**Hand-over after the visit to the care group**

They run hospital wards and nursing homes and are short of night staff. They want a care robot on wheels, without working arms: it drives to a bedside, turns its screen face to the patient, opens a video call or gives a reminder, and returns to its dock. They would take 2,000 a year.

**What they need**
- Footprint within 400 x 400 mm, to pass between beds; height up to 1,150 mm.
- Touch screen of 9 inches or more, its middle 800 to 1,000 mm above the floor.
- With the base standing still, the face turns 60 degrees to each side, 25 up and 15 down, within 2 s from straight ahead.
- Help call and emergency stop 600 to 850 mm above the floor.
- At least 0.35 m/s; ramps of 1 in 12; door sills of 7 mm.
- It must stop short of an open stair in any direction, and stay put on a ramp without power.
- Seven hours on a charge at a mean draw of 30 W.
- At most 22 kg. One nurse must be able to clear a dead robot out of the way.
- Patients will push the head and put fingers under it. Neither may end in damage or injury.
- Wiped down daily; a spilled cup must not reach the electronics.

**What it must fit**

Their docks are already installed: 29.4 V, 3 A, on two horizontal contact strips 25 mm apart, their middle 88 mm above the floor, with a 38 kHz infrared beacon.

**Money and our shop**

Works cost should stay under 1,500 euros. We are a small appliance builder. There is no budget for press dies, and final assembly is by hand, by people trained in a week.

**Design reasoning**

**What the ward asks in numbers**

At the 22 kg limit a 1 in 12 ramp pulls with 22 x 9.81 x 0.083 = 18 N, or 0.63 N m at each of two 140 mm wheels. Seven hours at 30 W take 210 Wh. The screen stands about 900 mm high on a base under 400 mm wide, so tipping governs the layout.

**Staying upright between two beds**

1. *Wheels in the middle, four castors.* Two driven wheels in front and one castor behind would be cheaper. Filling the 400 mm square, with wheels 100 mm ahead of the centre and 160 mm to each side, and the castor 250 mm behind them, the tipping line passes 81 mm from the centre, and a turn on the spot sweeps a radius of about 300 mm. With the wheels on the centre line, 280 mm apart, a turn sweeps about 195 mm. The nearest tipping edge is at the front castors, 108 - 16 = 92 mm from the centre when they trail.

2. *The driven wheels are sprung, the castors rigid.* Sprung castors would let the laser scanner nod, and one degree moves its beam 52 mm at 3 m. Each wheel carries 50 N: two springs of 12 N and its own 2.7 kg. It has 2 mm of free travel up, 3 more into a rubber buffer, and 6 down, of which the foot of a 5 degree ramp takes 5. The carrier is milled from 6061 and runs on ball bushings on two hardened 10 mm posts.

3. *Hub motors.* The wheel carriers leave 183 mm between them, and the battery takes 136. That is 23 mm a side, too little for a geared motor inboard. A hub motor puts the drive inside the wheel. Rated 1.5 N m each, the pair push with 43 N against the ramp's 18. A 7 mm sill asks about 57 N of the front castors (49 N x 1.17), so it needs a moment of peak torque. The tyres grip with about 70 N.

4. *Weight low.* The battery sits between the wheels, under 3 mm steel decks. Above them the frame is aluminium.

**Stopping before the stairs**

5. *Spring-applied brakes.* They hold without power: 2 x 1.2 / 0.07 = 34 N. With 18.3 kg and the turning wheels, that stops the robot at 1.75 m/s².

6. *Speed follows from what the floor sensors see.* Six sensors look 30 degrees down. The near edge of a beam meets the floor 69 mm or more ahead of a front castor. From 0.4 m/s a stop takes 46 mm, plus 12 for the 30 ms until the brakes bite. That sets 0.4 m/s forward; reverse is held to 0.15.

7. *Obstacles.* The scanner looks out through a slot of about 20 mm between base and body. Sonars cover the front and rear. A bumper band with 5 mm of stroke is the last resort, at 0.1 m/s.

**Charging from docks that already exist**

8. 29.4 V is seven lithium cells at 4.2 V. A 25.2 V, 10 Ah pack holds 252 Wh, of which the shift uses 83%. Brass strips and infrared receivers sit in a rear panel at the dock's height. The pack comes out from below on its own tray.

**A tall body that opens for wiring**

9. *Spine and hung shells.* Self-supporting shells would save the spine, but the head's load would cross the side seam, and every lead would disappear before it was plugged in. A 20 x 40 mm extrusion carries the neck plate instead. The 3 mm ABS shells are fixed at the chest; further down their screws can shift upright, because ABS grows about 0.5 mm more than aluminium over that length in 20 K.

10. *Buttons.* The call button is at 724 mm in front. The stop button stands on a hump behind, leaning so that its line of push meets the floor between the castors. It has two channels, and either one cuts the drives while calls stay alive.

**Turning a face without hurting a hand**

11. *Pan.* A servo drives the spindle through a 17:34 spur pair. Seal friction of 0.2 N m and the head's inertia ask for about 0.3 N m; 1.2 is rated. Two 6805 bearings stand 44 mm apart, so 20 N at the middle of the screen loads them with under 100 N. Endless rotation would need a slip ring, which the 1,500 euro aim argues against. For 70 degrees each way a 5 mm cable through the 18 mm bore does.

12. *Tilt.* The head's moment is at most 1.1 kg x 9.81 x 0.04 m = 0.43 N m, with the face turned fully down. A servo would have to hold that under power all day; a self-locking worm motor of 1.5 N m does not. A pushed head could break the worm, so a friction clutch slips at 1.6 N m: 254 N on two faces at a mean radius of 8.8 mm, with friction of 0.36.

13. *Spills.* The neck turns on a disc that sits in a well in the shoulder cap, with a foam ring wiping the gap. A 2 mm lip guards the scanner's hole.

**Making, at 2,000 a year**
- Shells, base, neck and head: injection moulded, with 2 to 3 mm walls and about 1 degree of draft. V0 grades for base cover, underside tray, rear panel and sonar holders. Plain ABS would cost a little less for the holders, but they close windows in the V0 base.
- Chassis, decks, brackets and yoke: laser and brake, as there are no press dies. Mostly 3 mm, with an inside bend radius of one thickness.
- Spine: sawn extrusion, tapped at both ends.
- Posts, pins, pan housing, spindle and tilt shafts: turned.
- Pan gears: moulded, acetal against glass-filled PA6.
- Foam and rubber pads: cut on steel-rule dies.
- Bought: hub motors, castors, battery, scanner, sonars, servo, worm motor, display, main computer, buttons, bearings.

**Cables**

Wheel motor and battery leads stay in the base. A trunk of three cables climbs in front of the spine to the body controller, and another cable goes on through the pan spindle. Slack loops let the rear panel come out 100 mm and the rear shell 200 mm while they are plugged in.

**Assembly**
1. Fit castors, floor sensors, bumper switches and boards to the chassis; plug in while it lies open.
2. Stand the posts; drop on the wheel units and springs.
3. Add the middle deck with scanner and sonars, then base cover and bumper.
4. Lift in the battery from below; wire and close the rear panel; fit the underside tray.
5. Add upper deck, spine, waist bracket and the bench-built pan unit.
6. Hang the front shell, then the rear; add arms, hand lights and shoulder cap.
7. Build the tilt unit, then the head, and close its back.

For service, the battery leaves by the underside, and the rear shell comes off on its leads' loops once the arms are off.

**Check against the brief**
- Footprint: met, 358 x 345 mm over the bumper.
- Height: met, 1,001 mm at the highest tilt.
- Screen: met, 10.1 inches, middle at 882 to 907 mm over the tilt range.
- Turning: met, 70 degrees each way, 33 up, 17 down; 60 degrees of pan take 1 s, 25 of tilt 0.8 s.
- Buttons: met, 724 mm and about 756 mm.
- Speed: met on the level, 0.4 m/s. Missed down a 1 in 12 ramp, where it is held to 0.3: from 0.35 a stop would take about 72 mm, against the 69 that the floor sensors see. It needs stronger brakes or sensors that look further ahead, unless the care group, still to be asked, accepts 0.3.
- Ramp: met on torque and on holding, 34 N against 18. The crest takes about 5 mm of upward wheel travel, 3 of them into the buffers; to be tested.
- Sill of 7 mm: to be tested. The driven wheels must rise 7 mm and have 5 of travel, so they lift the castors; if it rocks, they need more travel.
- Stairs: met on a level floor, 58 mm against 69, as long as the brakes give 80% of their rating; in reverse, 11 mm against 16 or more. Down a 1 in 12 ramp the brakes manage only about 1 m/s², and a stop from 0.4 m/s takes 93 mm. The base controller must read the slope from an accelerometer, which isn't in the model yet, and hold descent to 0.3 m/s (54 mm); to be tested.
- Seven hours: met at 30 W, 210 of 252 Wh, until the pack has faded to 83% and must be replaced; the mean draw itself is to be tested.
- Dock: met in voltage, height and pitch. The strips lie about 2.5 mm behind the base's skin, so contact with the installed docks is to be tested.
- Mass: met. My estimate was 16 kg; the pieces add up to about 18.
- Dead robot: moved by tipping it back 5 degrees; to be tested with nurses, and again once it has feet to fold. That lifts the wheels' line by 10 mm against 6 of drop, and it rolls on the rear castors. There is no mechanical brake release.
- Pushed head: missed from behind, where about 16 N at the screen overturns the robot. Before release it must get feet that swing out whenever it stands still, clear of the dock and long enough for the push of patients, which has to be measured, from the front too; without power they must fold by hand. While it drives, the miss remains open: it must stop and put the feet out before anyone comes within reach of the head. The pan has no clutch, so what its gears and servo bear from a twisted head must be worked out.
- Fingers: the drive presses with at most 1.6 / 0.03 = 53 N at the lower front edge, plus the head's weight; to be tested. At the lower rear edge, with the face fully up, the lever is only 8 mm (200 N) and the gap 15, which must be widened or guarded.
- Spills and wiping: to be tested.
- Cost: not costed; parts and labour must be added up against the 1,500 euros. Hub motors without gearboxes, no slip ring, laser-cut sheet and a stock extrusion serve it.
- Shop limits: met on tooling, as only foam and rubber are die-cut. Assembly after a week's training is to be tested.

**Weak spots**
- Three changes are not yet in the model: it still has no swing-out feet, no accelerometer and no wider or guarded gap at the head's lower rear edge.
- It is no support to lean on. From behind, 180 N x 0.092 / 0.9 = 18 N at the screen overturns it, and rocking on the springs makes that about 16.
- At 0.1 m/s the brakes need 2.9 mm, plus 3 for the 30 ms until they bite, and the bumper switches trip after 1.7 to 3.3. That exceeds the 5 mm of stroke, so the controller brakes with the motors as soon as a switch trips; whether the stroke is then enough is to be tested.

design.py (build123d, millimetres) builds the pieces and their assembly, and ends with product, the parts list, where each made piece names the folder of its shop programs. Its other words: bodies: what moves as one, the first standing still; joins: how the copies of a body hold; joints: a tree, each at 0 in the pose drawn; stops: copies that meet at the end of a range; couples: gears, screws, belts and cables; followers: pushed along until they touch; rolls: how it runs on the floor; springs: their two ends; cables: drawn only; order: each copy with the way it comes from, and how far; show: about six seconds of the product at work; along: threaded on before the wire is fixed; bends: pressed aside as the other moves; yearly: how many are made in a year; spec: the ratings, loads, sizes and flows of such a product; drives: what moves each axis. Part 1 of 5:

FILE: design.py
"""Ward care robot: a sprung two-wheel base, a moulded body on a spine, and a screen head that pans and tilts."""
import math
from functools import cache

from build123d import *


UP, DOWN, FRONT, REAR, RIGHT, LEFT = (0, 0, 1), (0, 0, -1), (0, -1, 0), (0, 1, 0), (1, 0, 0), (-1, 0, 0)
SIDES = (1, -1)  # +x first


def pairs(*points):
    """Each point and its mirror image across x = 0."""
    return [(side * p[0], *p[1:]) for p in points for side in SIDES]


def corners(x, y, wide, deep):
    return [(x + i * wide / 2, y + j * deep / 2) for j in SIDES for i in SIDES]


# ---- General
SHEET = 3  # chassis, decks and brackets; the inside bend radius is one thickness
WALL = 2.5  # mouldings
ROOT_R, BOSS_R = 1.2, 0.8  # their inside corners: half the wall, and less at bosses and seats
DRAFT, SLIGHT, SHUT = 1, 0.7, 4  # degrees; the slight one is for pins and seats, the last for edges at which a mould's halves shut on each other
PCB = 1.6
CLEAR = {2: 2.4, 3: 3.4, 4: 4.5, 5: 5.5, 8: 8.5}  # clearance holes by thread
CLINCH = {3: (4.2, 6.3, 1.5), 4: (5.4, 7.9, 2), 5: (6.4, 8.7, 2)}  # hole, body, height
PILOT = {2.2: 1.7, 2.9: 2.3, 3.5: 2.8}  # for tapping screws
STANDOFF_D, STANDOFF_H, PILLAR_AF, PILLAR_H = 4.2, 8, 5.5, 10
BOARD_HOLE, BOARD_EDGE = 3.2, 4  # mounting holes and their distance from the edges

# ---- Base skin: z, half width, half depth of a rounded square
BASE_N = 2.6
BASE_LOW, BASE_CREASE, BASE_TOP, HEM = 43, 138, 155, 177
COVER_ROWS = [(BASE_LOW, 179, 169), (BASE_CREASE, 175, 167), (BASE_TOP, 169, 161)]
TRAY_FLOOR = 25
TRAY_ROWS = [(TRAY_FLOOR, 150, 140), (32, 174, 164), (BASE_LOW - 1.5, 178.5, 168.5), (BASE_LOW - 0.2, 178.5, 168.5)]
BAND_Z, BAND_H, BAND_END, BAND_WALL, BAND_TRAVEL = 68.5, 29, -90, 2.2, 5
SONAR_X, SONAR_Z, SONAR_W, SONAR_H, SONAR_FLOOR = 97.5, 115.5, 41, 23, -134
SONAR_CAN, SONAR_PITCH, SONAR_TAB, SONAR_BACK = 14, 19.5, -123, SONAR_FLOOR + 2
SONAR_SCREWS = [(SONAR_X - 10, 98), (SONAR_X + 10, 98)]  # x, z
LASER_Y, LASER_TURRET, LASER_HOLES = -110, 58, 40
LASER_LIP = 2  # keeps spills out of the turret's hole
PANEL_Z, PANEL_W, PANEL_H, PANEL_Y = 97.5, 123, 74, 159  # rear panel
PANEL_SCREWS, PANEL_TOP_SCREWS, PANEL_TAB = pairs((52, 69)), pairs((52, 116)), 18  # into tabs of the chassis and of the middle deck, one behind each corner
CONTACT_MID, CONTACT_L, CONTACT_W, CONTACT_T, CONTACT_PITCH, CONTACT_SCREWS = 88, 60, 8, 4, 25, 40
TERMINAL_SPACER = (3.2, 6, 4)  # bore, outside, length; it carries the charging current through the panel
CONTACT_Z = [CONTACT_MID + side * CONTACT_PITCH / 2 for side in SIDES]
MAIN_SWITCH, FUSE, DOCK_EYES = (-45, 97), (45, 97), pairs((15, CONTACT_MID))
REAR_SONARS, REAR_SONAR_D, REAR_SONAR_L = pairs((30, 121)), 16, 18
PANEL_SOCKET = (5, 3, 0.3, 4)  # width, height, radius and depth of the 3-way socket in the back of each sensor

# ---- Chassis and wheels
CHASSIS_Z = 49
CHASSIS_TOP = CHASSIS_Z + SHEET
WHEEL_D, WHEEL_W, WHEEL_X, AXLE_D, AXLE_FLAT = 140, 40, 140, 14, 5.5
AXLE_Z = WHEEL_D / 2
WHEEL_UP, WHEEL_DOWN = 2, 6  # free travel; above it the rubber buffer gives 3 more, and props the body against rolling. The foot of a 5 degree ramp takes 5 of the drop
POST_X, POST_Y, POST_D, POST_L = 104, 32, 10, 75
POST_SEAT, POST_SPIGOT = 7, 2.5  # both ends stand in holes that are reamed in a jig
GUIDE_POSTS = pairs((POST_X, -POST_Y), (POST_X, POST_Y))
CARRIER_W, CARRIER_L, CARRIER_H, CARRIER_Z, CLAMP_PITCH, CLAMP_T = 25, 90, 30, 65, 28, 5
CARRIER_TOP = CARRIER_Z + CARRIER_H
BUSH_D, BUSH_L, BUSH_OUT = 19, 29, 1  # linear ball bushing LM10UU; it stands out below the carrier
BUSH_SEAT, POST_WAY = BUSH_D + 0.03, POST_D + 1  # the seat has room for retaining compound
DROP_STOP = (POST_D + 0.2, BUSH_D, CARRIER_Z - BUSH_OUT - WHEEL_DOWN - CHASSIS_TOP)  # bore, outside, thickness; self-adhesive, and no wider than the bushing, so the axle clamp passes it
FRONT_CASTORS, REAR_CASTORS = pairs((72, -108)), pairs((72, 130))  # the rear pair takes a push on the screen, and swivels in bays of the tray's rim
CASTORS = FRONT_CASTORS + REAR_CASTORS
CASTOR_WELL, BAY_W, BAY_TURN = 90, 84, 15
FRONT_STAYS, REAR_STAYS = pairs((100, -70)), pairs((24, 122))
TRAY_SCREWS = pairs((100, -54), (100, 54)) + [(0, -112), (0, 112)]
# The cliff sensors stand flush in their windows, with 30 degrees or more free round the beam's axis, and meet the floor 53 beyond their lenses.
# At any heading that is 90 or more ahead of a front castor, and the near edge of the beam 69. A stop from full speed takes 46, and 12 for 30 ms until the brakes bite.
TOP_SPEED = 400  # mm/s; 300 down a ramp, 150 in reverse
CLIFFS = [(0, -153.5, 0, 8, 0), (0, 148, 180, 13, 0), (131, -104, 20, 15, 6), (-131, -104, -20, 15, -6), (131, 104, 160, 15, -6), (-131, 104, -160, 15, 6)]  # x, y, turn from forward; the window's reach and skew
CLIFF_DIP, CLIFF_T, CLIFF_PITCH, CLIFF_FOOT, CLIFF_LEG, CLIFF_W, CLIFF_WAY = 30, 1.5, 28, 4.5, 17.5, 20, 20  # the beam's angle below level; the bracket; the lead's hole behind it
CLIFF_EYE, CLIFF_HOLES, CLIFF_SOCKET = 13, 14, (7, 4.2, 4)  # the sensor's middle along the leg, its screws, and the JST GH socket on its back
CLIFF_WINDOW = (25, 7, 3)  # width, how far it starts behind the bracket's screws, and radius; it runs out to the tray's edge
SMALL_GROMMET = (12, 7.7)  # hole and bore; a 3-way JST GH plug, 6.5 across its corners, passes
BATTERY_L, BATTERY_W, BATTERY_H, STRAP_T, STRAP_W, STRAP_Y, STRAP_X = 136, 74, 70, 1.5, 16, 22, 79
BATTERY_WINDOW = (BATTERY_L + 5, BATTERY_W + 6, 2)  # the pack goes in and out from below, on its tray
BATTERY_PAD = (BATTERY_L - 16, BATTERY_W - 8, 5, 6)  # length, width, radius, thickness; the straps squeeze it by a third
BATTERY_SOCKET, BATTERY_WAY = (45, 20), (82, 66)  # in the pack's underside, where a hand reaches it once the underside tray is off; the leads' way up through the chassis
XT30 = (14, 5.2, 6)  # XT30 (2+2): the socket's width, height and depth
XT30_WAYS = dict(minus=(-4.5, 3.4), plus=(0.5, 3.4), thermistor=(4.7, 2.4))  # place and bore
STRAP_TOP = BATTERY_H + BATTERY_PAD[3] * 2 / 3 - SHEET
STRAP_SCREWS, BATTERY_SCREWS = corners(0, 0, 2 * STRAP_X, 2 * STRAP_Y), corners(0, 0, 2 * STRAP_X, 16)
PIN_X, PIN_Z, PIN_D, PIN_SEAT, PIN_BOSS, PIN_TAB, PIN_END = 95, 67, 6, 4.9, -148.5, -127, -119
BUMPER_PAD_T = 5  # foam on the pin's end: the switch trips after 1.7 to 3.3, and the pad takes what is left of the stroke
LEVER_Y = PIN_END + BUMPER_PAD_T
SWITCH_PITCH, SWITCH_SPACER = 9.5, 10
BUMPER_SWITCHES = [(side * PIN_X + 7, LEVER_Y + 11.3) for side in SIDES]
SWITCH_SCREWS = [(x + side * SWITCH_PITCH / 2, y) for x, y in BUMPER_SWITCHES for side in SIDES]

# ---- Decks and spine
MIDDLE_Z = CHASSIS_TOP + POST_L
MIDDLE_TOP = MIDDLE_Z + SHEET
RISER_L = 50
RISERS = GUIDE_POSTS[2:] + REAR_STAYS
UPPER_Z = MIDDLE_TOP + RISER_L
UPPER_TOP = UPPER_Z + SHEET
COVER_SCREWS = pairs((82, -52), (92, 78))
GROMMET_HOLE, GROMMET_BORE = 26, 20
MIDDLE_WAYS = [(0, 72), (58, -88), (-58, -88)]
TRUNK, WAIST_WAY, NECK_WAY = (0, 22), (0, 19), (-46, 15)
SPINE_Y, SPINE_W, SPINE_D, SPINE_L, SPINE_SLOT, SPINE_LIP = 54, 40, 20, 515, 10, 1.8  # 20 x 40, slot 6
SPINE_FRONT, SPINE_BACK = SPINE_Y - SPINE_D / 2, SPINE_Y + SPINE_D / 2
SPINE_CORES = pairs((SPINE_SLOT, SPINE_Y))
GUSSET_FOOT, GUSSET_PITCH, GUSSET_HOLES = 17, 40, (30, 58)
GUSSET_SCREWS = corners(0, SPINE_Y, SPINE_W + 2 * GUSSET_FOOT, GUSSET_PITCH)
WAIST_Z, WAIST_SCREW_Z, WAIST_SIDE = 560, 545, 78  # a dowel between its screws sets the bracket's height
NECK_PLATE_Z = UPPER_TOP + SPINE_L
NECK_PLATE_TOP = NECK_PLATE_Z + SHEET
HEM_FRONT, WAIST_FRONT, CHEST_FRONT = (55, -136, 200), (40, -84, WAIST_SCREW_Z), (62, -52, 680)  # where the shells are screwed on
HEM_REAR, WAIST_REAR, CHEST_REAR = (82, 102, 200), (SPINE_SLOT, SPINE_BACK, 450), (38, 72, 680)
HEM_FLOAT, WAIST_FLOAT, FOOT_GAP = 1.2, 0.8, 1  # the shells hang from the chest; lower down their screws ride in upright slots
FRONT_FIXINGS, REAR_FIXINGS = pairs(HEM_FRONT, WAIST_FRONT, CHEST_FRONT), pairs(HEM_REAR, CHEST_REAR)

# ---- Boards: width, depth and centre
POWER_BOARD, POWER_AT = (124, 72), (0, 78)
DRIVER_BOARD, DRIVERS_AT = (74, 52), pairs((39, -68))
BASE_BOARD, BASE_BOARD_AT = (120, 58), (0, -35)
BODY_BOARD, BODY_BOARD_AT = (88, 58), (0, -28)
HEAD_BOARD, HEAD_BOARD_AT = (50, 62), (-88, 60)
MAIN_BOARD, MAIN_BOARD_AT = (120, 62), (0, 110)
KEY_BOARD, STRIP_BOARD, RING_BOARD_D, RING_BOARD_T, SENSOR_BOARD = (56, 108), (14, 186), 41, 1, (28, 42)

SOCKETS = {  # from each board's middle
    "power": dict(supply=(-45, 29), charge=(-30, 29), stop=(-17, 31), trunk=(0, 30), base=(23, 31), thermistor=(41, 31), right=(49.5, -25), left=(-49.5, -25), right_brake=(38, 12), left_brake=(-38, 12)),
    "driver": dict(supply=(-21, 20), motor=(0, 20), encoder=(-12, -21), bus=(18, -21)),
    "base": dict(laser=(0, -25), front_cliff=(10.5, -25), supply=(0, 25), rear_cliff=(19, 25), trunk=(-19, 25),
                 **{f"{side}_{name}": (s * x, y) for side, s in zip(("right", "left"), SIDES) for name, (x, y) in
                    dict(bus=(20.5, -25), sonar=(30, -25), cliff=(39, -25), bumper=(47.5, -25), dock=(29, 25), rear_sonar=(38, 25), rear_cliff=(47, 25)).items()}),
    "body": dict(trunk=(0, 2), bus=(18, 24), head=(-4, 24), stop=(-20, 24), servo=(-31, 24), keys=(-22, -24), strip=(0, -24), call=(20, -24), second=(-39, 0), release=(39, 0),
                 right_ring=(39, -10), left_ring=(-39, -10), right_speaker=(39, 10), left_speaker=(-39, 10)),
    "head": dict(trunk=(-20, 4), sensor=(-20, -14), main=(-8, 26), motor=(8, 26)),
    "keys": (0, -21), "strip": (0, 66), "sensor": (0, 6)}


def board_holes(size, at=(0, 0)):
    return corners(*at, size[0] - 2 * BOARD_EDGE, size[1] - 2 * BOARD_EDGE)


BOARD_PILLARS = board_holes(POWER_BOARD, POWER_AT) + [p for at in DRIVERS_AT for p in board_holes(DRIVER_BOARD, at)]  # screwed from below: these boards leave by the battery's window
HEAD_STANDOFFS = board_holes(HEAD_BOARD, HEAD_BOARD_AT) + board_holes(MAIN_BOARD, MAIN_BOARD_AT)

# ---- Body skin: z, half width, depth in front of the seam and behind it, fullness in front and behind
BODY_ROWS = [(145, 173, 164, 166, 2.6, 2.6), (HEM, 161, 161, 151, 2.6, 2.6), (250, 132, 156, 111, 2.6, 2.5), (350, 98, 141, 81, 2.55, 2.3),
             (450, 77, 126, 75, 2.4, 2.2), (540, 86, 112, 78, 2.3, 2.4), (620, 99, 100, 85, 2.25, 2.6), (690, 104, 85, 93, 2.25, 2.9),
             (725, 104, 73, 94, 2.3, 3), (750, 99, 59, 91, 2.35, 3), (765, 88, 46, 82, 2.4, 2.9), (775, 75, 34, 70, 2.4, 2.8)]
BODY_LEVELS = [150, 177, 210, 250, 290, 330, 370, 410, 450, 490, 530, 570, 610, 645, 675, 700, 720, 736, 748, 757, 764, 769]
SHELL_WALL, SEAM, LIP_H = 3, 0.2, 2.5
SHELL_GAP = 0.6  # between the two shells, with the lip behind it; it takes up the scatter of the neck plate that both are screwed to
KEY_W, KEY_H, KEY_R, KEY_GAP, KEY_PITCH, KEY_MID, KEY_TRAVEL = 92, 33, 4, 0.4, 42, 641, 0.25
KEY_Z = [KEY_MID + KEY_PITCH, KEY_MID, KEY_MID - KEY_PITCH]
KEY_BOARD_Y, KEY_GUIDE = -70, 21
KEY_SCREWS = corners(0, KEY_MID, 40, KEY_PITCH)
KEY_PAD_D, KEY_PAD_T = 6, 1.5  # foam, squeezed by a third: it takes up the tolerances between key and switch
CALL_Y, CALL_Z, CALL_LEAN, CALL_D = -72.5, 724, 22, 29
STRIP_Y, STRIP_Z, STRIP_LEAN, STRIP_W, STRIP_L = -123.4, 467, 8.7, 8, 160
TROUGH_L, TROUGH_R, TROUGH_DEEP, STRIP_SCREWS, STRIP_BOSS, LENS_FLANGE = 168, 17, 4.5, 174, 6.5, 1.5
STOP_Y, STOP_Z, STOP_LEAN, STOP_HOLE = 112, 718, 10, 22.3  # it is pressed downward, along a line that meets the floor between the castors
POD_W, POD_H, POD_OUT, POD_DEEP, POD_R, POD_EDGE, POD_FLARE = 52, 74, 21, 55, 9, 5, 20  # the hump under the stop button
RELEASE_DROP, RELEASE_D = 60, 12  # the brake release button, under the top of the hump
SPEAKER_X, SPEAKER_Y, SPEAKER_Z, SPEAKER_PITCH = 38, 62, 616, 72
SPEAKER_SCREWS = corners(0, SPEAKER_Z, 2 * SPEAKER_X, SPEAKER_PITCH)
ARM_TOP, ARM_HAND = (16, 698, 37), (-8, 540, 31)  # y, z and radius at each end
ARM_CROWN = [(94, 500), (113, 620), (116, 745)]  # x, z
ARM_ROOT, ARM_TAPER, ARM_EDGE = 76, 5, 6
RING_D, RING_BORE, RING_FLOOR, RING_SCREWS, RING_LEAD = 43, 35, 92, 14, -11.5
RING_WAY, PRY_NOTCH = 10, (6, 3, 0.8)  # for the ring board's socket; under the ring, for a pick
MAGNET_D, MAGNET_T, MAGNET_SEAT, CAP_MAGNET_Z = 6, 2.5, 6.1, 1.65  # the hand caps cling to the heads of the arm screws
CAP_GATE_W, CAP_GATE_T, CAP_GATE_Y = 4.5, 0.8, -17.2  # a stub under the hand cap's rim, at which its gate is cut off
PEG_Z, PEG_D, PEG_TAB, PEG_HOLE = 680, 8, 91, 12

# ---- Shoulder cap
NECK_Y = 15
CAP_TOP, CAP_CREST, CAP_FRONT_R, CAP_REAR_R = 767.5, 8, 170, 1200
COLLAR_TOP, COLLAR_R, COLLAR_SLOPE, COLLAR_BLEND, COLLAR_WELL = 782, 50, 25, 14, 76
NECK_SEAL = (COLLAR_WELL - 12, COLLAR_WELL + 1.2, 2)  # bore, outside, thickness; soft closed-cell foam under the turntable that wipes the well with about 0.2 N m

# ---- Pan unit
HOUSING_D, HOUSING_H, HOUSING_LIP, HOUSING_BOLTS = 54, 59, 3, 23
HOUSING_TOP = NECK_PLATE_TOP + HOUSING_H
HOUSING_SCREWS = [(HOUSING_BOLTS * math.cos(math.radians(a)), HOUSING_BOLTS * math.sin(math.radians(a))) for a in (30, 150, 270)]
PAN_BORE, PAN_SEAT, PAN_WIDE, PAN_SPACER, SPINDLE_BORE = 25, 37, 7, 37, 18  # bearing 6805
PAN_BEARINGS = [NECK_PLATE_TOP + HOUSING_LIP, NECK_PLATE_TOP + HOUSING_LIP + PAN_WIDE + PAN_SPACER]
PAN_SHOULDER = PAN_BEARINGS[1] + PAN_WIDE
MODULE, GEAR_TEETH, PINION_TEETH, GEAR_W, GEAR_Z, BACKLASH, GEAR_FLAT = 1.5, 34, 17, 8, 683, 0.2, 10.8
SERVO_X = MODULE * (GEAR_TEETH + PINION_TEETH) / 2
SERVO_L, SERVO_W, SERVO_AXIS, SERVO_EAR, SERVO_SPLINE, SPLINE_DEEP, PINION_SINK, PINION_HOLE = 40.4, 20, 10.1, 2.5, 5.9, 4, 2, 3.2
SERVO_MID = SERVO_AXIS - SERVO_L / 2
SERVO_HOLES = corners(0, SERVO_MID, 10, 49.5)
PAN_RANGE = 70
STOP_PINS, STOP_PIN_D, STOP_PIN_L, STOP_PIN_DEEP = pairs((HOUSING_BOLTS, 0)), 4, 30, 15  # the stop screw's head meets them 72 degrees to each side
STOP_PIN_SEAT, STOP_SCREW_Y, STOP_SCREW_Z = STOP_PIN_D - 0.02, 17.2, 771
SPINDLE_FOOT, SPINDLE_TOP, SPINDLE_HEAD, SPINDLE_NECK = GEAR_Z - 4, 780, 36, 764
YOKE_T, YOKE_X, YOKE_SCREWS = 2, 20, corners(0, 0, 14, 23)
YOKE_Z, CABLE_WAY = SPINDLE_TOP + YOKE_T, SPINDLE_BORE + 0.4
GEAR_JOURNAL, GEAR_BORE = 24, PAN_BORE + 0.1  # the journal's straight knurl rises to 24.4, so the bearings pass over it
GEAR_GRIP = GEAR_JOURNAL - 0.05  # the gear is pressed onto the knurl and has no play

# ---- Neck and head; the head's sizes count from the tilt axis, z out of the screen
TILT_Z, HEAD_LEAN, TILT_RANGE = 826, 8, 25
NECK_ROWS = [(YOKE_Z + 0.3, 35, 22), (803, 31, 20), (TILT_Z, 29, 19)]
NECK_WALL, BARREL_R, BARREL_X = 2, 20, 31
NECK_SCREWS, NECK_RIB_Z = pairs((11, 799)), 791
HEAD_W, HEAD_H, HEAD_R, HEAD_MID, FACE, RIM_BACK = 276, 200, 28, 71, 40, 32
GLASS_T, GLASS_IN, GLASS_ROOM, DISPLAY_W, DISPLAY_H, DISPLAY_T = 1.1, 3, 1.1, 229, 149, 4.5  # 10.1 inch panel
GLASS = (HEAD_W - 2 * GLASS_IN, HEAD_H - 2 * GLASS_IN, HEAD_R - GLASS_IN)  # width, height, radius
TAPE_T, TAPE_W, TAPE_BROW = 0.5, 5, 12  # wider at the top, where it seals the camera and the microphones
TAPE_WINDOW = (GLASS[0] - 2 * TAPE_W, GLASS[1] - 2 * TAPE_W - TAPE_BROW, GLASS[2] - TAPE_W)
GLASS_Z = FACE - GLASS_T
LEDGE = GLASS_Z - TAPE_T
BACK_ROWS = [(RIM_BACK, 138, -29, 171, 28), (26, 136.5, -28, 169.5, 28), (18, 131, -26.8, 164, 29), (8, 120, -25.3, 148, 30),
             (-4, 106, -23.5, 120, 29), (-14, 96, -22, 98, 27), (-22, 86, -20, 80, 24)]  # z, half width, bottom, top, radius
PLATE_Z, PLATE_T = 28, 1.5  # display carrier
PLATE_BACK = PLATE_Z - PLATE_T
PLATE_SCREWS, BACK_SCREWS = corners(0, HEAD_MID, 244, 90), corners(0, HEAD_MID, 240, 156)
CAMERA_Y, CAMERA_PITCH, CAMERA_Z, MIC_PITCH, MIC_Z, MIC_PORTS = 158, 22, 32, 140, 28, (-60, -20, 20, 60)
MIC_GASKET = (3, 9, 1.5)  # bore, outside, thickness; foam, squeezed by a third between each microphone and its duct
TAPE_HOLES = [((0, CAMERA_Y - HEAD_MID), 8)] + [((x, CAMERA_Y - HEAD_MID), MIC_GASKET[0]) for x in MIC_PORTS]

# ---- Tilt drive
BRACKET_X, BRACKET_SCREWS, MOTOR_SCREWS, MOTOR_SPACER = 35, pairs((18, 38), (18, 64)), [(25, 9), (25, -9)], 5
MOTOR_X = BRACKET_X + SHEET + MOTOR_SPACER
JOURNAL, TILT_SEAT, TILT_WIDE = 10, 19, 5  # bearing F6800
TILT_BORE = TILT_SEAT - 0.01  # a light press; the bearing's flange locates it
# Three disc springs in series work on the flat of their curve: the nut is run up until they lie flat, then backed off two thirds of a turn.
# They press with 254 N, within 5% over 0.3 of wear or setting, and the clutch slips at 1.6 N m.
LINING_T, DISCS, DISC_FITTED, STUB_FLANGE, YOKE_BORE = 1, 3, 0.66, 25, JOURNAL + 0.03
CLUTCH_WASHER_T, CLUTCH_FLATS, SENSOR_FLATS = 2, 8.5, 22
CLUTCH_LINING = (JOURNAL + 0.3, STUB_FLANGE, LINING_T)

HEAD = Pos(0, NECK_Y, TILT_Z) * Rot(90 - HEAD_LEAN, 0, 0)
STRIP = Pos(0, STRIP_Y, STRIP_Z) * Rot(90 - STRIP_LEAN, 0, 0)
LENS = STRIP * Pos(0, 0, -TROUGH_DEEP - SHELL_WALL)
CALL = Pos(0, CALL_Y, CALL_Z) * Rot(90 - CALL_LEAN, 0, 0)
STOP_SEAT = Pos(0, STOP_Y, STOP_Z) * Rot(-STOP_LEAN, 0, 0)
POD = STOP_SEAT * Pos(0, POD_OUT, 0) * Rot(-90, 0, 0)  # the upper edge of the hump's face; y runs down it, z out of it
RELEASE = POD * Pos(0, RELEASE_DROP, 0)


# ---------------------------------------------------------------- Shapes that many pieces use
def facing(point, way, across=None):
    """A plane at a point with its z along way."""
    return Plane(point, x_dir=across or (REAR if abs(Vector(way).X) > 0.9 else RIGHT), z_dir=way)


def peg(point, way, d, length, draft=0):
    """A round boss or hole; with draft it widens along way."""
    if not draft:
        return Solid.make_cylinder(d / 2, length, facing(point, way))
    return Solid.make_cone(d / 2, d / 2 + length * math.tan(math.radians(draft)), length, facing(point, way))


def well(point, way, d, length, r, draft=DRAFT):
    """A cored hole whose floor is rounded into its wall."""
    with BuildPart() as hole:
        add(peg(point, way, d, length, draft))
        fillet(hole.faces().sort_by(Axis(point, way))[0].edges(), r)
    return hole.part


def pilot(point, way, screw, depth):
    """The cored hole for a tapping screw."""
    return peg(point, way, PILOT[screw] + 0.1, depth, -SLIGHT)


def rounded(wide, high, r):
    with BuildSketch() as outline:
        if 2 * r >= min(wide, high):
            SlotOverall(max(wide, high), min(wide, high), rotation=0 if wide > high else 90)
        else:
            RectangleRounded(wide, high, r)
    return outline.sketch.face()


def pad(point, way, wide, high, r, length, draft=0):
    """A boss or window with round corners; with draft it widens along way."""
    plane, grow = facing(point, way), length * math.tan(math.radians(draft))
    if not draft:
        return Solid.extrude(plane * rounded(wide, high, r), plane.z_dir * length)
    return Solid.make_loft([(plane * rounded(wide, high, r)).outer_wire(), (plane.offset(length) * rounded(wide + 2 * grow, high + 2 * grow, r + grow)).outer_wire()], ruled=True)


def slot(point, way, d, each_way, length):
    """An upright slot for a screw."""
    return pad(point, way, d, d + 2 * each_way, d, length)


def block(x0, x1, y0, y1, z0, z1):
    return Solid.make_box(x1 - x0, y1 - y0, z1 - z0, Plane((x0, y0, z0)))


def bores(points, d, z, length):
    return [peg((p[0], p[1], z), UP, d, length) for p in points]


def oval(half, deep, n, degrees, draft=0):
    """A point of a rounded square: n is 2 for an ellipse, and more for fuller corners. With draft the sides lean in from y = 0."""
    c, s = math.cos(math.radians(degrees)), math.sin(math.radians(degrees))
    r = (abs(c) ** n + abs(s) ** n) ** (-1 / n)
    return Vector(r * c * (half - deep * r * s * math.tan(math.radians(draft))), r * s * deep)


def level_face(builder, z):
    """The largest face at a height."""
    return builder.faces().filter_by_position(Axis.Z, z - 0.01, z + 0.01).sort_by(SortBy.AREA)[-1]


def half_section(points):
    return [Edge.make_spline(points, parameters=list(range(len(points))))]


def mirrored(outline):
    """A closed outline from its +x half."""
    return outline + [(-x, y) for x, y in reversed(outline)]


# ---------------------------------------------------------------- Base mouldings
def base_solid(rows, grow=0):
    outlines = [Edge.make_spline([oval(a + grow, b + grow, BASE_N, 90 + 7.5 * k) + (0, 0, z) for k in range(48)], periodic=True, parameters=list(range(49))) for z, a, b in rows]
    return Solid.make_loft([Wire([outline.trim(0, 0.5), outline.trim(0.5, 1)]) for outline in outlines], ruled=True)


@cache
def cover_room(wall=WALL):
    (low, a0, b0), (crease, a1, b1), (top, a2, b2) = COVER_ROWS
    return base_solid([(low - 1, a0, b0), (crease - wall / 6, a1, b1), (top - wall, a2 + wall / 3.5, b2 + wall / 3.5)], -wall)


def cover_front_windows():
    return [pad((x, -125, SONAR_Z), FRONT, SONAR_W - 0.8, SONAR_H - 0.8, SONAR_H, 60, DRAFT) for x, in pairs((SONAR_X,))] + \
           [peg((x, -125, PIN_Z), FRONT, 10.6, 60, DRAFT) for x, in pairs((PIN_X,))]


def cover_rear_window():
    return pad((0, PANEL_Y - 9, PANEL_Z), REAR, PANEL_W + 0.3, PANEL_H + 0.3, 8, 35, DRAFT)


def cover_wells(grow=0):
    return [well((x, y, MIDDLE_TOP + WALL - grow), UP, 10 + 1.6 * grow, 26, BOSS_R) for x, y in COVER_SCREWS]


def make_base_cover():
    with BuildPart() as room:
        add(cover_room())
        add(cover_wells(WALL), mode=Mode.SUBTRACT)
        fillet(room.edges(Select.NEW), ROOT_R)
    with BuildPart() as cover:
        add(base_solid(COVER_ROWS))
        for z, wide, thick in ((BASE_TOP - 1, 330, 2.2), (UPPER_Z - 0.5, 311, 1.6)):  # the laser slot's back wall
            with BuildSketch(Plane.XY.offset(z)):
                with Locations((0, 1.8)):
                    Rectangle(wide, thick)
        loft()
        add(peg((0, LASER_Y, BASE_TOP + LASER_LIP), DOWN, LASER_TURRET + 7.5, LASER_LIP + 1, DRAFT))
        fillet([edge for root in level_face(cover, BASE_TOP).inner_wires() for edge in root.edges()], ROOT_R)
        add(room.part, mode=Mode.SUBTRACT)
        add(cover_wells() + bores(COVER_SCREWS, CLEAR[4], MIDDLE_TOP - 1, 5), mode=Mode.SUBTRACT)
        add([peg((0, LASER_Y, BASE_TOP - 5), UP, LASER_TURRET + 4, 6 + LASER_LIP, DRAFT)] + bores(RISERS[:2], 14, BASE_TOP - 5, 6), mode=Mode.SUBTRACT)
        add(pad((0, 72, BASE_TOP - 5), UP, 120, 124, 14, 6), mode=Mode.SUBTRACT)  # for the rear risers and the trunk
        add(cover_front_windows() + [cover_rear_window()], mode=Mode.SUBTRACT)
        fillet(level_face(cover, BASE_TOP - WALL).outer_wire().edges(), ROOT_R)
    return cover.part


def tray_room(wall=WALL):
    (floor, a0, b0), (edge, a1, b1), _, (top, a2, b2) = TRAY_ROWS
    return base_solid([(floor + wall, a0 - wall / 6, b0 - wall / 6), (edge + 0.8 * wall, a1 - 0.75 * wall, b1 - 0.75 * wall), (top + 4, a2 - wall - 1.4, b2 - wall - 1.4)])


def tray_wells(grow=0):
    return [well((x, y, CHASSIS_Z - WALL + grow), DOWN, 9.5 + 1.5 * grow, 26, BOSS_R) for x, y in TRAY_SCREWS]


def at_cliff(k, x=0, y=0, z=0):
    """From the middle of a cliff bracket's screws, under the chassis; the sensor looks toward -y."""
    return Pos(*CLIFFS[k][:2], CHASSIS_Z) * Rot(0, 0, CLIFFS[k][2]) * Pos(x, y, z)


def cliff_points(k, *points):
    return [tuple(at_cliff(k, *p).position)[:len(p)] for p in points]


def cliff_window(k):
    (*_, reach, skew), (wide, behind, r) = CLIFFS[k], CLIFF_WINDOW
    with BuildPart() as window:
        with BuildSketch(Plane.XY.offset(TRAY_ROWS[1][0] + 5 - CHASSIS_Z)) as outline:
            Polygon((-wide / 2, behind), (-wide / 2, -reach - skew), (wide / 2, skew - reach), (wide / 2, behind), align=None)
            fillet(outline.vertices(), r)
        extrude(amount=-15, taper=-DRAFT)
    return at_cliff(k) * window.part


def castor_bays():
    return [Pos(x, y) * Rot(0, 0, -math.copysign(BAY_TURN, x)) * pad((0, BAY_W / 2, 15), UP, BAY_W + 0.5, 2 * BAY_W + 0.5, BAY_W, 33, -DRAFT) for x, y in REAR_CASTORS]


def tray_openings():
    return [pad((x, 0, 15), UP, WHEEL_W + 5, WHEEL_D - 4, 6, 26, -DRAFT) for x, in pairs((WHEEL_X,))] + \
           [peg((x, y, 15), UP, CASTOR_WELL + 0.5, 26, -DRAFT) for x, y in FRONT_CASTORS] + castor_bays() + [cliff_window(k) for k in range(len(CLIFFS))]


def make_underside_tray():
    top, a, b = TRAY_ROWS[-1]
    with BuildPart() as room:
        add(tray_room())
        fillet(room.edges().filter_by(Plane.XY).group_by(Axis.Z)[1], ROOT_R)
        add(tray_wells(WALL), mode=Mode.SUBTRACT)
        fillet(room.edges(Select.NEW).group_by(Axis.Z)[0], ROOT_R)
    with BuildPart() as tray:
        add(base_solid(TRAY_ROWS))
        add(base_solid([(top - 1, a, b), (top + 3, a - 0.2, b - 0.2)], -WALL))  # lip inside the cover
        add(room.part, mode=Mode.SUBTRACT)
        add([peg((x, y, CHASSIS_Z), DOWN, 9.5 + 1.5 * WALL, 5, DRAFT) for x, y in TRAY_SCREWS])
        add(tray_wells() + bores(TRAY_SCREWS, CLEAR[3], CHASSIS_Z - 4, 5) + tray_openings(), mode=Mode.SUBTRACT)
    return tray.part


def band_skin(grow):
    """The base's wall, moved forward by the bumper's travel."""
    return Pos(0, 0.4 - BAND_TRAVEL, 0) * base_solid(COVER_ROWS[:2], 0.4 + grow)


def make_bumper_band():
    with BuildPart() as room:
        add(band_skin(0))
        add([peg((x, PIN_BOSS, PIN_Z), FRONT, 9.4, 20, DRAFT) for x, in pairs((PIN_X,))], mode=Mode.SUBTRACT)
    with BuildPart() as band:
        add(band_skin(BAND_WALL))
        with BuildSketch(Plane.YZ) as strip:  # its edges are drafted
            with Locations(Pos(BAND_END - 45, BAND_Z) * Rot(0, 0, -90)):
                Trapezoid(BAND_H + 1, 90, 90 - SLIGHT)
            fillet(strip.vertices().group_by(Axis.X)[-1], 7)
        extrude(amount=200, both=True, mode=Mode.INTERSECT)
        add(room.part, mode=Mode.SUBTRACT)
        add([peg((x, PIN_BOSS, PIN_Z), FRONT, PIN_SEAT, PIN_SPIGOT + 1) for x, in pairs((PIN_X,))], mode=Mode.SUBTRACT)  # seats of the guide pins
    return band.part


@cache
def make_right_sonar_holder():
    back = SONAR_BACK
    with BuildPart() as holder:
        add(pad((SONAR_X, back, SONAR_Z), FRONT, SONAR_W + 4.2, SONAR_H + 4.2, SONAR_H, 35, -DRAFT))
        add(cover_room(WALL + 0.3), mode=Mode.INTERSECT)
        add(pad((SONAR_X, back, 101), FRONT, 30, 16, 5, 2))  # apron
        add(pad((SONAR_X, SONAR_FLOOR, SONAR_Z), FRONT, SONAR_W - 0.8, SONAR_H - 0.8, SONAR_H, 35, DRAFT), mode=Mode.SUBTRACT)
        add([peg((x, SONAR_TAB, z), FRONT, 6, SONAR_TAB - back, DRAFT) for x, z in SONAR_SCREWS])
        add([pilot((x, SONAR_TAB, z), FRONT, 2.9, 9) for x, z in SONAR_SCREWS], mode=Mode.SUBTRACT)
        add([peg((SONAR_X + side * SONAR_PITCH / 2, back, SONAR_Z), FRONT, SONAR_CAN + 0.3, 2) for side in SIDES], mode=Mode.SUBTRACT)
    return holder.part


def make_left_sonar_holder():
    with BuildPart() as holder:
        add(make_right_sonar_holder())
        mirror(about=Plane.YZ, mode=Mode.REPLACE)
    return holder.part


def make_rear_panel():
    holes = [(MAIN_SWITCH, 20), (FUSE, 12.2)] + [(p, REAR_SONAR_D + 0.2) for p in REAR_SONARS] + [(p, 8.2) for p in DOCK_EYES] + [(p, CLEAR[3]) for p in PANEL_SCREWS]
    holes += [((x, z), CLEAR[3]) for z in CONTACT_Z for x, in pairs((CONTACT_SCREWS / 2,))] + [((0, z), TERMINAL_SPACER[1] + 0.4) for z in CONTACT_Z]
    holes += [(p, CLEAR[3] + 0.4) for p in PANEL_TOP_SCREWS]  # wider, for the scatter between chassis and deck
    with BuildPart() as recess:
        add(pad((0, PANEL_Y + WALL, PANEL_Z), REAR, PANEL_W - 4, PANEL_H - 4, 6, 14, DRAFT))
        fillet(recess.faces().sort_by(Axis.Y)[0].edges(), ROOT_R)
    with BuildPart() as panel:
        add(pad((0, PANEL_Y, PANEL_Z), REAR, PANEL_W + 0.2, PANEL_H + 0.2, 8, 14, -SLIGHT))
        add(base_solid(COVER_ROWS[:2]), mode=Mode.INTERSECT)
        add(recess.part, mode=Mode.SUBTRACT)
        add([peg((x, PANEL_Y, z), REAR, d, WALL) for (x, z), d in holes], mode=Mode.SUBTRACT)
    return panel.part


# ---------------------------------------------------------------- Body mouldings
def body_row(z):
    """The body's sizes at any height, on smooth curves through its rows."""
    rows = BODY_ROWS

    def slope(k, i):
        a, b = max(k - 1, 0), min(k + 1, len(rows) - 1)
        if b - a < 2:
            return (rows[b][i] - rows[a][i]) / (rows[b][0] - rows[a][0])
        below, above = rows[k][0] - rows[a][0], rows[b][0] - rows[k][0]
        return ((rows[k][i] - rows[a][i]) * above / below + (rows[b][i] - rows[k][i]) * below / above) / (below + above)

    k = max([0] + [j for j in range(len(rows) - 1) if rows[j][0] <= z])
    h = rows[k + 1][0] - rows[k][0]
    t = (z - rows[k][0]) / h
    return [(1 + 2 * t) * (1 - t) ** 2 * rows[k][i] + t * (1 - t) ** 2 * h * slope(k, i) + t * t * (3 - 2 * t) * rows[k + 1][i] + t * t * (t - 1) * h * slope(k + 1, i) for i in range(1, 6)]


def body_point(z, degrees, side, wall=0):
    """A point of the front (side -1) or rear skin (side 1), or that far inside it."""
    def skin(z, degrees):
        half, front, rear, n_front, n_rear = body_row(z)
        p = oval(half, *((front, n_front) if side < 0 else (rear, n_rear)), degrees, 1.5)
        return Vector(p.X, side * p.Y)

    p, along = skin(z, degrees), skin(z, min(degrees + 0.5, 180)) - skin(z, max(degrees - 0.5, 0))
    out = Vector(along.Y, -along.X).normalized() * side
    return p - out * wall * math.hypot(1, (skin(z + 0.5, degrees) - skin(z - 0.5, degrees)).dot(out)) + (0, 0, z)


@cache
def body_solid(side, wall=0):
    """The front or rear half, or with side 0 the whole. With a wall: the room inside, which runs past the seam and both ends."""
    levels = [BODY_LEVELS[0] - wall / 3, *BODY_LEVELS[1:-1], BODY_LEVELS[-1] + wall / 3]
    sections = []
    for z in levels:
        edges = []
        for half in (side,) if side else SIDES:
            points = [body_point(z, 9 * k, half, wall) for k in range(21)]
            for k in (0, -1):
                points[k] = Vector(points[k].X, -half * wall / 3, z)
            edges += half_section(points)
        sections.append(Wire(edges + [Edge.make_line(points[-1], points[0])] * bool(side)))
    return Solid.make_loft(sections)


def body_depth(x, z, side):
    """The skin's y at x and z."""
    half, front, rear, n_front, n_rear = body_row(z)
    deep, n = (front, n_front) if side < 0 else (rear, n_rear)
    return side * deep * (1 - (abs(x) / half) ** n) ** (1 / n)


def shoulder_height(y):
    r = CAP_FRONT_R if y < CAP_CREST else CAP_REAR_R
    return CAP_TOP - r + math.sqrt(r * r - (y - CAP_CREST) ** 2)


def under_cap(drop, floor):
    """All that lies under the cap's crown, lowered by drop."""
    ends = (-100, 120)
    with BuildPart() as under:
        with BuildSketch(Plane.YZ):
            with BuildLine():
                for y in ends:
                    ThreePointArc(*[(v, shoulder_height(v) - drop) for v in (CAP_CREST, (y + CAP_CREST) / 2, y)])
                front, rear = [shoulder_height(y) - drop for y in ends]
                Polyline((ends[0], front), (-220, front), (-220, floor), (220, floor), (220, rear), (ends[1], rear))
            make_face()
        extrude(amount=220, both=True)
    return under.part


def shoulder_outline(depth):
    """An upright prism through the line on which the cap's underside lies that far under the skin."""
    rim = []
    for side in SIDES:
        for k in range(18):
            z = CAP_TOP - WALL
            for _ in range(6):
                p = body_point(z, 10 * k if side > 0 else 180 - 10 * k, side, depth)
                z = shoulder_height(p.Y) - WALL
            rim.append(Vector(p.X, p.Y, 740))
    return Solid.extrude(Face(Wire([Edge.make_spline(rim, periodic=True)])), (0, 0, 50))


def seam_strip(inner, outer, y, deep, top):
    """The lip or its rebate along the seam on both sides, between two depths under the skin."""
    levels = [z for z in BODY_LEVELS[1:] if z < top] + [top]
    lines = [[Vector(body_point(z, 0, -1, wall).X, y, z) for z in levels] for wall in (inner, outer)]
    rim = Wire([Edge.make_spline(lines[0]), Edge.make_line(lines[0][-1], lines[1][-1]), Edge.make_spline(lines[1]), Edge.make_line(lines[1][0], lines[0][0])])
    strip = Solid.extrude(Face(rim), (0, deep, 0))
    return [strip, strip.mirror(Plane.YZ)]


def peg_notches():
    return [peg((side * 90, 0, PEG_Z), (side, 0, 0), PEG_D + 4, 150) for side in SIDES]


def hand_windows():
    return [pad((side * 85, LIP_H + 1, ARM_HAND[1]), FRONT, 30, 26, 4, 27.5, -SHUT) for side in SIDES]


def front_bosses():
    """x, y of the end, z, diameter and screw of each boss in the front shell."""
    return [(x, y, z, 7, 3.5) for x, y, z in FRONT_FIXINGS] + [(x, KEY_BOARD_Y, z, 5.6, 2.9) for x, z in KEY_SCREWS]


def front_room(wall=SHELL_WALL):
    with BuildPart() as room:
        add(body_solid(-1, wall))
        add(STRIP * pad((0, 0, -TROUGH_DEEP - wall), UP, 13, TROUGH_L + 20, 6, 8, 58), mode=Mode.SUBTRACT)  # seat of the lens
        fillet(room.edges(Select.NEW), 2 * ROOT_R)
        add(CALL * peg((0, 0, -wall), UP, CALL_D + 3, 4, 45), mode=Mode.SUBTRACT)  # seat of the call button's nut
    return room.part


def make_front_shell():
    with BuildPart() as trough:
        with BuildSketch(Plane.XY.offset(TROUGH_R - TROUGH_DEEP)):
            SlotCenterToCenter(TROUGH_L, 2 * TROUGH_R, rotation=90)
            Rectangle(2 * TROUGH_R, 2 * TROUGH_L, align=(Align.MIN, Align.CENTER), mode=Mode.INTERSECT)
        revolve(axis=Axis((0, 0, TROUGH_R - TROUGH_DEEP), REAR))
    with BuildPart() as room:
        add(front_room())
        add([peg((x, y, z), FRONT, d, 40, SLIGHT) for x, y, z, d, _ in front_bosses()], mode=Mode.SUBTRACT)
        fillet(room.edges(Select.NEW), BOSS_R)
    with BuildPart() as shell:
        add(body_solid(-1))
        add(room.part, mode=Mode.SUBTRACT)
        add(under_cap(WALL + SEAM, HEM), mode=Mode.INTERSECT)
        add(shoulder_outline(SHELL_WALL - 1), mode=Mode.SUBTRACT)  # blunts the inner edge under the cap
        add(seam_strip(SHELL_WALL - 0.15, 1.6, 0, LIP_H, 757))
        add([pilot((x, y, z), FRONT, screw, y - body_depth(x, z, -1) - 3.5) for x, y, z, _, screw in front_bosses()], mode=Mode.SUBTRACT)
        add(STRIP * trough.part, mode=Mode.SUBTRACT)
        add(pad((0, -90, LENS.position.Z), FRONT, STRIP_W, STRIP_L, STRIP_W, 60), mode=Mode.SUBTRACT)
        add([pad((0, -60, z), FRONT, KEY_W, KEY_H, KEY_R, 55) for z in KEY_Z], mode=Mode.SUBTRACT)
        add(CALL * peg((0, 0, 0), UP, CALL_D + 0.5, 4, 45), mode=Mode.SUBTRACT)
        add(peg((0, CALL_Y + 12, (CALL * Pos(0, 0, -SHELL_WALL / 2)).position.Z), FRONT, 22.6, 25), mode=Mode.SUBTRACT)
        add(peg_notches() + hand_windows(), mode=Mode.SUBTRACT)  # under the arms
    return shell.part


def rear_wells(grow=0):
    wells = [(p, 10) for p in REAR_FIXINGS] + [(p, 11) for p in pairs(WAIST_REAR)]
    return [peg((x, y + SHELL_WALL - grow, z), REAR, d + 4 * grow / SHELL_WALL, 45, DRAFT) for (x, y, z), d in wells]


def stop_pod(wall=0):
    """The hump with the stop button on its top and the release button in its face. With a wall: the room inside."""
    sections = []
    for deep in (wall, POD_DEEP + wall):
        wide, high = POD_W - 2 * wall + 2 * deep * math.tan(math.radians(1.5)), POD_H - 2 * wall + deep * math.tan(math.radians(POD_FLARE))
        sections.append((Pos(0, wall + high / 2, -deep) * rounded(wide, high, POD_R - wall)).outer_wire())
    with BuildPart() as pod:
        add(Solid.make_loft(sections, ruled=True))
        fillet(pod.faces().sort_by(Axis.Z)[-1].edges(), POD_EDGE - wall)
    return POD * pod.part


def stop_hole():
    return peg((STOP_SEAT * Pos(0, 0, -SHELL_WALL / 2)).position - (0, 0, 5), UP, STOP_HOLE, 85, DRAFT)


def rear_room(wall=SHELL_WALL):
    with BuildPart() as room:
        add(body_solid(1, wall))
        add(stop_pod(wall))
        add(rear_wells(wall), mode=Mode.SUBTRACT)
    return room.part


def make_rear_shell():
    with BuildPart() as room:
        add(rear_room())
        add([peg((x, SPEAKER_Y, z), REAR, 6, 30, DRAFT) for x, z in SPEAKER_SCREWS], mode=Mode.SUBTRACT)
    with BuildPart() as shell:
        add(body_solid(1))
        add(stop_pod())
        add(room.part, mode=Mode.SUBTRACT)
        add(under_cap(WALL + SEAM, BASE_TOP + FOOT_GAP), mode=Mode.INTERSECT)
        add(block(-200, 200, -5, SHELL_GAP, 100, 800), mode=Mode.SUBTRACT)
        add([Pos(0, 0, -0.3) * strip for strip in seam_strip(6, 1.25, -1, LIP_H + SHELL_GAP + 1.3, 758)], mode=Mode.SUBTRACT)
        add(rear_wells(), mode=Mode.SUBTRACT)
        add([peg((x, y - 1, z), REAR, CLEAR[size], 5) for points, size in ((pairs(CHEST_REAR), 4), (pairs(WAIST_REAR), 5)) for x, y, z in points], mode=Mode.SUBTRACT)
        add([slot((x, y - 1, z), REAR, CLEAR[4], HEM_FLOAT, 5) for x, y, z in pairs(HEM_REAR)], mode=Mode.SUBTRACT)
        add([pilot((x, SPEAKER_Y, z), REAR, 2.9, body_depth(x, z, 1) - SPEAKER_Y - 3) for x, z in SPEAKER_SCREWS], mode=Mode.SUBTRACT)
        add([pad((x, 68, SPEAKER_Z + 7 * k), REAR, 22, 3, 3, 25) for x, in pairs((SPEAKER_X,)) for k in range(-3, 4)], mode=Mode.SUBTRACT)  # grilles
        add(peg_notches() + [stop_hole(), peg((RELEASE * Pos(0, 0, -SHELL_WALL / 2)).position - (0, 4, 0), REAR, RELEASE_D + 0.4, 8)], mode=Mode.SUBTRACT)
    return shell.part

def key(z):
    """A flush key: lugs hold it behind the shell, two pins guide it in the board, a stem presses its switch through a foam pad."""
    wide, high, skin, room = KEY_W - 2 * KEY_GAP, KEY_H - 2 * KEY_GAP, body_solid(-1), body_solid(-1, SHELL_WALL)
    root = (0, body_depth(KEY_W / 2, z + KEY_H / 2, -1) + 8, z)
    with BuildPart() as hollow:
        add(pad(root, FRONT, wide - 3, high - 3, KEY_R - 2, 30, -SLIGHT))
        add(Pos(0, 2, 0) * skin, mode=Mode.INTERSECT)
    with BuildPart() as lugs:
        add(pad(root, FRONT, KEY_W + 6, 18, 2, 30, -SLIGHT))
        add(Pos(0, 0.03, 0) * room, mode=Mode.INTERSECT)
    with BuildPart() as cap:
        add(pad(root, FRONT, wide + 0.2, high + 0.3, KEY_R - KEY_GAP, 30, -SLIGHT))
        add(skin, mode=Mode.INTERSECT)
        add(lugs.part)
        add(Pos(0, 1.8, 0) * room, mode=Mode.SUBTRACT)
        add(hollow.part, mode=Mode.SUBTRACT)
        for x, end, d in [(0, KEY_BOARD_Y - TACT_H - KEY_PAD_T * 2 / 3, 3.2)] + pairs((KEY_GUIDE, KEY_BOARD_Y + PCB + 1, 2.7)):
            add(peg((x, end, z), FRONT, d, end - body_depth(x, z, -1) - 1.2, SLIGHT))
    return cap.part


def make_top_key():
    return key(KEY_Z[0])


def make_middle_key():
    return key(KEY_Z[1])


def make_telephone_key():
    return key(KEY_Z[2])


def make_light_lens():
    ends = [(0, side * STRIP_SCREWS / 2) for side in SIDES]
    with BuildPart() as lens:
        add(pad((0, 0, 0), DOWN, 13, STRIP_SCREWS + 10, 6, LENS_FLANGE))
        add(pad((0, 0, 0), UP, STRIP_W - 0.3, STRIP_L, STRIP_W, SHELL_WALL + 0.4, -DRAFT))
        add(pad((0, 0, -LENS_FLANGE), UP, STRIP_W - 3.3, STRIP_L - 3, STRIP_W, SHELL_WALL + 0.4, -DRAFT), mode=Mode.SUBTRACT)
        add([peg((x, y, -STRIP_BOSS), UP, 4.6, STRIP_BOSS - LENS_FLANGE, DRAFT) for x, y in ends])
        add([pilot((x, y, -STRIP_BOSS), UP, 2.2, 5.5) for x, y in ends], mode=Mode.SUBTRACT)
    return lens.part


@cache
def arm_crown(drop):
    with BuildPart() as crown:
        with BuildSketch(Plane.XZ.offset(-ARM_HAND[0])):
            with BuildLine():
                arc = ThreePointArc(*[(x - drop, z) for x, z in ARM_CROWN])
                Polyline(arc @ 1, (30, ARM_CROWN[2][1]), (30, ARM_CROWN[0][1]), arc @ 0)
            make_face()
        revolve(axis=Axis((0, ARM_HAND[0], 0), UP), revolution_arc=120)
    return crown.part.rotate(Axis((0, ARM_HAND[0], 0), UP), -60)


@cache
def arm_solid(wall=0):
    (y0, z0, r0), (y1, z1, r1) = ARM_TOP, ARM_HAND
    lean, spread = math.atan2(z0 - z1, y0 - y1), math.acos((r1 - r0) / math.hypot(y0 - y1, z0 - z1))

    def on(y, z, r, turn):
        return y + (r - wall) * math.cos(lean + turn), z + (r - wall) * math.sin(lean + turn)

    with BuildPart() as arm:
        with BuildSketch(Plane.YZ.offset(ARM_ROOT)):
            with BuildLine():
                top = ThreePointArc(*[on(*ARM_TOP, turn) for turn in (-spread, 0, spread)])
                hand = ThreePointArc(*[on(*ARM_HAND, turn) for turn in (spread, math.pi, -spread)])
                Line(top @ 1, hand @ 0)
                Line(hand @ 1, top @ 0)
            make_face()
        extrude(amount=50, dir=RIGHT, taper=ARM_TAPER)
        add(arm_crown(wall), mode=Mode.INTERSECT)
        fillet(arm.faces().sort_by(Axis.X)[-1].edges(), ARM_EDGE - wall)
    return arm.part


def ring_screws():
    return [(ARM_HAND[0], ARM_HAND[1] + side * RING_SCREWS / 2) for side in SIDES]


def pry_notch(grow=0):
    (y, z, _), (wide, high, r) = ARM_HAND, PRY_NOTCH
    return pad((RING_FLOOR - grow, y, z - RING_D / 2), RIGHT, wide + 2 * grow, high + 2 * grow, r + grow, 25, SLIGHT)


@cache
def make_right_arm():
    y, z, _ = ARM_HAND
    with BuildPart() as room:
        add(arm_solid(2))
        add(well((RING_FLOOR - 1.8, y, z), RIGHT, RING_D + 3.4, 25, BOSS_R + 1.7, SLIGHT), mode=Mode.SUBTRACT)
        fillet(room.edges(Select.NEW), BOSS_R)
        add(pry_notch(1.8), mode=Mode.SUBTRACT)
    with BuildPart() as arm:
        add(arm_solid())
        add(room.part, mode=Mode.SUBTRACT)
        add(Pos(0.3, 0, 0) * body_solid(0), mode=Mode.SUBTRACT)
        add([well((RING_FLOOR, y, z), RIGHT, RING_D, 25, BOSS_R, SLIGHT), pry_notch()], mode=Mode.SUBTRACT)
        add([peg((WAIST_SIDE, *p), RIGHT, 6.6, RING_FLOOR - WAIST_SIDE - 1, DRAFT) for p in ring_screws()])
        add([peg((WAIST_SIDE, *p), RIGHT, CLEAR[3] + 0.3, 16, -SLIGHT) for p in ring_screws()] + [peg((RING_FLOOR - 3, y + RING_LEAD, z), RIGHT, RING_WAY, 4)], mode=Mode.SUBTRACT)
        add(peg((PEG_TAB - 8, 0, PEG_Z), RIGHT, PEG_D - 0.3, 32.3, SLIGHT))  # plugs into a grommet
        fillet(arm.edges(Select.NEW), BOSS_R)
        add(peg((PEG_TAB - 8, 0, PEG_Z), RIGHT, PEG_D - 3, 31, -SLIGHT), mode=Mode.SUBTRACT)
    return arm.part


def make_left_arm():
    with BuildPart() as arm:
        add(make_right_arm())
        mirror(about=Plane.YZ, mode=Mode.REPLACE)
    return arm.part


def hand_crown(drop):
    """The arm's crown, from the middle of the ring's foot, with z along the ring's axis."""
    return facing((RING_FLOOR + RING_BOARD_T, *ARM_HAND[:2]), RIGHT).location.inverse() * arm_crown(drop)


def make_light_ring():
    with BuildPart() as ring:
        add(peg((0, 0, 0), UP, RING_D - 0.2, 20, SLIGHT))
        add(peg((0, 0, 0), UP, RING_BORE, 20, SLIGHT), mode=Mode.SUBTRACT)
        add(hand_crown(-0.3), mode=Mode.INTERSECT)
    return ring.part


def make_hand_cap():
    with BuildPart() as hollow:
        add(peg((0, 0, 0), UP, RING_BORE - 3, 20, -DRAFT))
        add(hand_crown(1.5), mode=Mode.INTERSECT)
    with BuildPart() as bosses:  # seats of the magnets
        for p, _ in RING_BOARD_HOLES:
            add(peg((*p, CAP_MAGNET_Z + 0.3), UP, MAGNET_SEAT + 2.1, 20, SLIGHT))
            add([peg((*p, CAP_MAGNET_Z + MAGNET_T), DOWN, MAGNET_SEAT, MAGNET_T, SLIGHT), peg((*p, CAP_MAGNET_Z), UP, MAGNET_D - 0.8, 21, -SLIGHT)], mode=Mode.SUBTRACT)
        add(hand_crown(1), mode=Mode.INTERSECT)
    with BuildPart() as cap:
        add(peg((0, 0, 0), UP, RING_BORE - 0.15, 20))
        add(hand_crown(-0.3), mode=Mode.INTERSECT)
        add(hand_crown(3.2), mode=Mode.SUBTRACT)
        add(hollow.part, mode=Mode.SUBTRACT)
        add(bosses.part)
        add(block(-CAP_GATE_W / 2, CAP_GATE_W / 2, CAP_GATE_Y, CAP_GATE_Y + CAP_GATE_T, CAP_MAGNET_Z + 0.3, CAP_MAGNET_Z + 2))
    return cap.part


def cap_solid(wall):
    """The crown with the collar blended into it, or the room under it."""
    slope = math.radians(COLLAR_SLOPE)
    with BuildPart() as cap:
        add(under_cap(wall, 720 - wall))
        add(peg((0, NECK_Y, COLLAR_TOP - wall), DOWN, 2 * (COLLAR_R - wall * (1 - math.sin(slope)) / math.cos(slope)), 35, COLLAR_SLOPE))
        foot = [e for e in cap.edges(Select.LAST) if e.geom_type == GeomType.BSPLINE]
        fillet(foot, COLLAR_BLEND + wall)
        fillet(cap.faces().sort_by(Axis.Z)[-1].edges(), 3.5 - wall)
    return cap.part


def collar_well(grow=0):
    """For the turntable."""
    return well((0, NECK_Y, HOUSING_TOP + WALL - grow), UP, COLLAR_WELL - 0.6 + 1.64 * grow, 25, ROOT_R + 0.8 * grow)


def make_shoulder_cap():
    with BuildPart() as room:
        add(cap_solid(WALL))
        add(collar_well(WALL), mode=Mode.SUBTRACT)
        fillet(room.edges(Select.NEW), ROOT_R)
    with BuildPart() as cap:
        add(cap_solid(0))
        add(shoulder_outline(0.5), mode=Mode.INTERSECT)
        add(room.part, mode=Mode.SUBTRACT)
        add(collar_well(), mode=Mode.SUBTRACT)
        add(bores([(0, NECK_Y)], SPINDLE_HEAD + 1.5, HOUSING_TOP, WALL) + bores([(x, y + NECK_Y) for x, y in HOUSING_SCREWS], CLEAR[3], HOUSING_TOP, WALL), mode=Mode.SUBTRACT)
        add(bores([(x, y + NECK_Y) for x, y in STOP_PINS], STOP_PIN_D + 0.4, HOUSING_TOP, WALL), mode=Mode.SUBTRACT)
        add(pad((0, NECK_Y + STOP_SCREW_Y, HOUSING_TOP), UP, 11.5, 15, 2, WALL), mode=Mode.SUBTRACT)  # passes over the stop screw
    return cap.part


# ---------------------------------------------------------------- Neck and head mouldings
def neck_solid(wall=0):
    """The rear half of the neck with its barrel, about the pan axis."""
    sections = []
    for k, (z, half, deep) in enumerate(NECK_ROWS):
        points = [oval(half - wall, deep - wall, 2.3, 15 * j, 2) + (0, 0, z - (wall if k == 0 else 0)) for j in range(13)]
        sections.append(Wire(half_section(points) + [Edge.make_line(points[-1], points[0])]))
    with BuildPart() as neck:
        with BuildSketch(Plane.XY.offset(TILT_Z)) as barrel:
            Polygon(*mirrored([(BARREL_X + 0.6 - wall, 0), (BARREL_X - wall, BARREL_R - wall)]), align=None)
            fillet(barrel.vertices().group_by(Axis.Y)[-1], 3 - wall)
        revolve(barrel.sketch.rotate(Axis((0, 0, TILT_Z), RIGHT), -90), Axis((0, 0, TILT_Z), RIGHT), 180)
        add(Solid.make_loft(sections))
    return neck.part


def neck_wells(grow=0):
    return [peg((x, NECK_WALL - grow, z), REAR, 6.4 + 1.6 * grow, 25, DRAFT) for x, z in NECK_SCREWS]


def neck_openings(front):
    """Half the holes for both shafts, and the window through which the cable leaves."""
    return [peg((-60, 0, TILT_Z), RIGHT, 13, 120), pad((0, -1, TILT_Z + 20), REAR, 19.4, 25, 3.5, 14 if front else 8, -SHUT)]


def neck_half(front):
    with BuildPart() as room:
        add(neck_solid(NECK_WALL))
        add([pad((x, 13, NECK_RIB_Z), REAR, 8, 1.4, 0.5, 12, DRAFT) for x, in pairs((YOKE_X,))], mode=Mode.SUBTRACT)  # grip the yoke
        add([peg((x, 0, z), REAR, 6, 25, DRAFT) for x, z in NECK_SCREWS] if front else neck_wells(NECK_WALL), mode=Mode.SUBTRACT)
    with BuildPart() as half:
        add(neck_solid())
        add(room.part, mode=Mode.SUBTRACT)
        add(neck_openings(front), mode=Mode.SUBTRACT)
        if front:
            add([pilot((x, 0, z), REAR, 2.9, 15) for x, z in NECK_SCREWS], mode=Mode.SUBTRACT)
        else:
            add(neck_wells() + [peg((x, 0, z), REAR, 3.2, 3) for x, z in NECK_SCREWS], mode=Mode.SUBTRACT)
    return half.part


def make_neck_front():
    return neck_half(True)
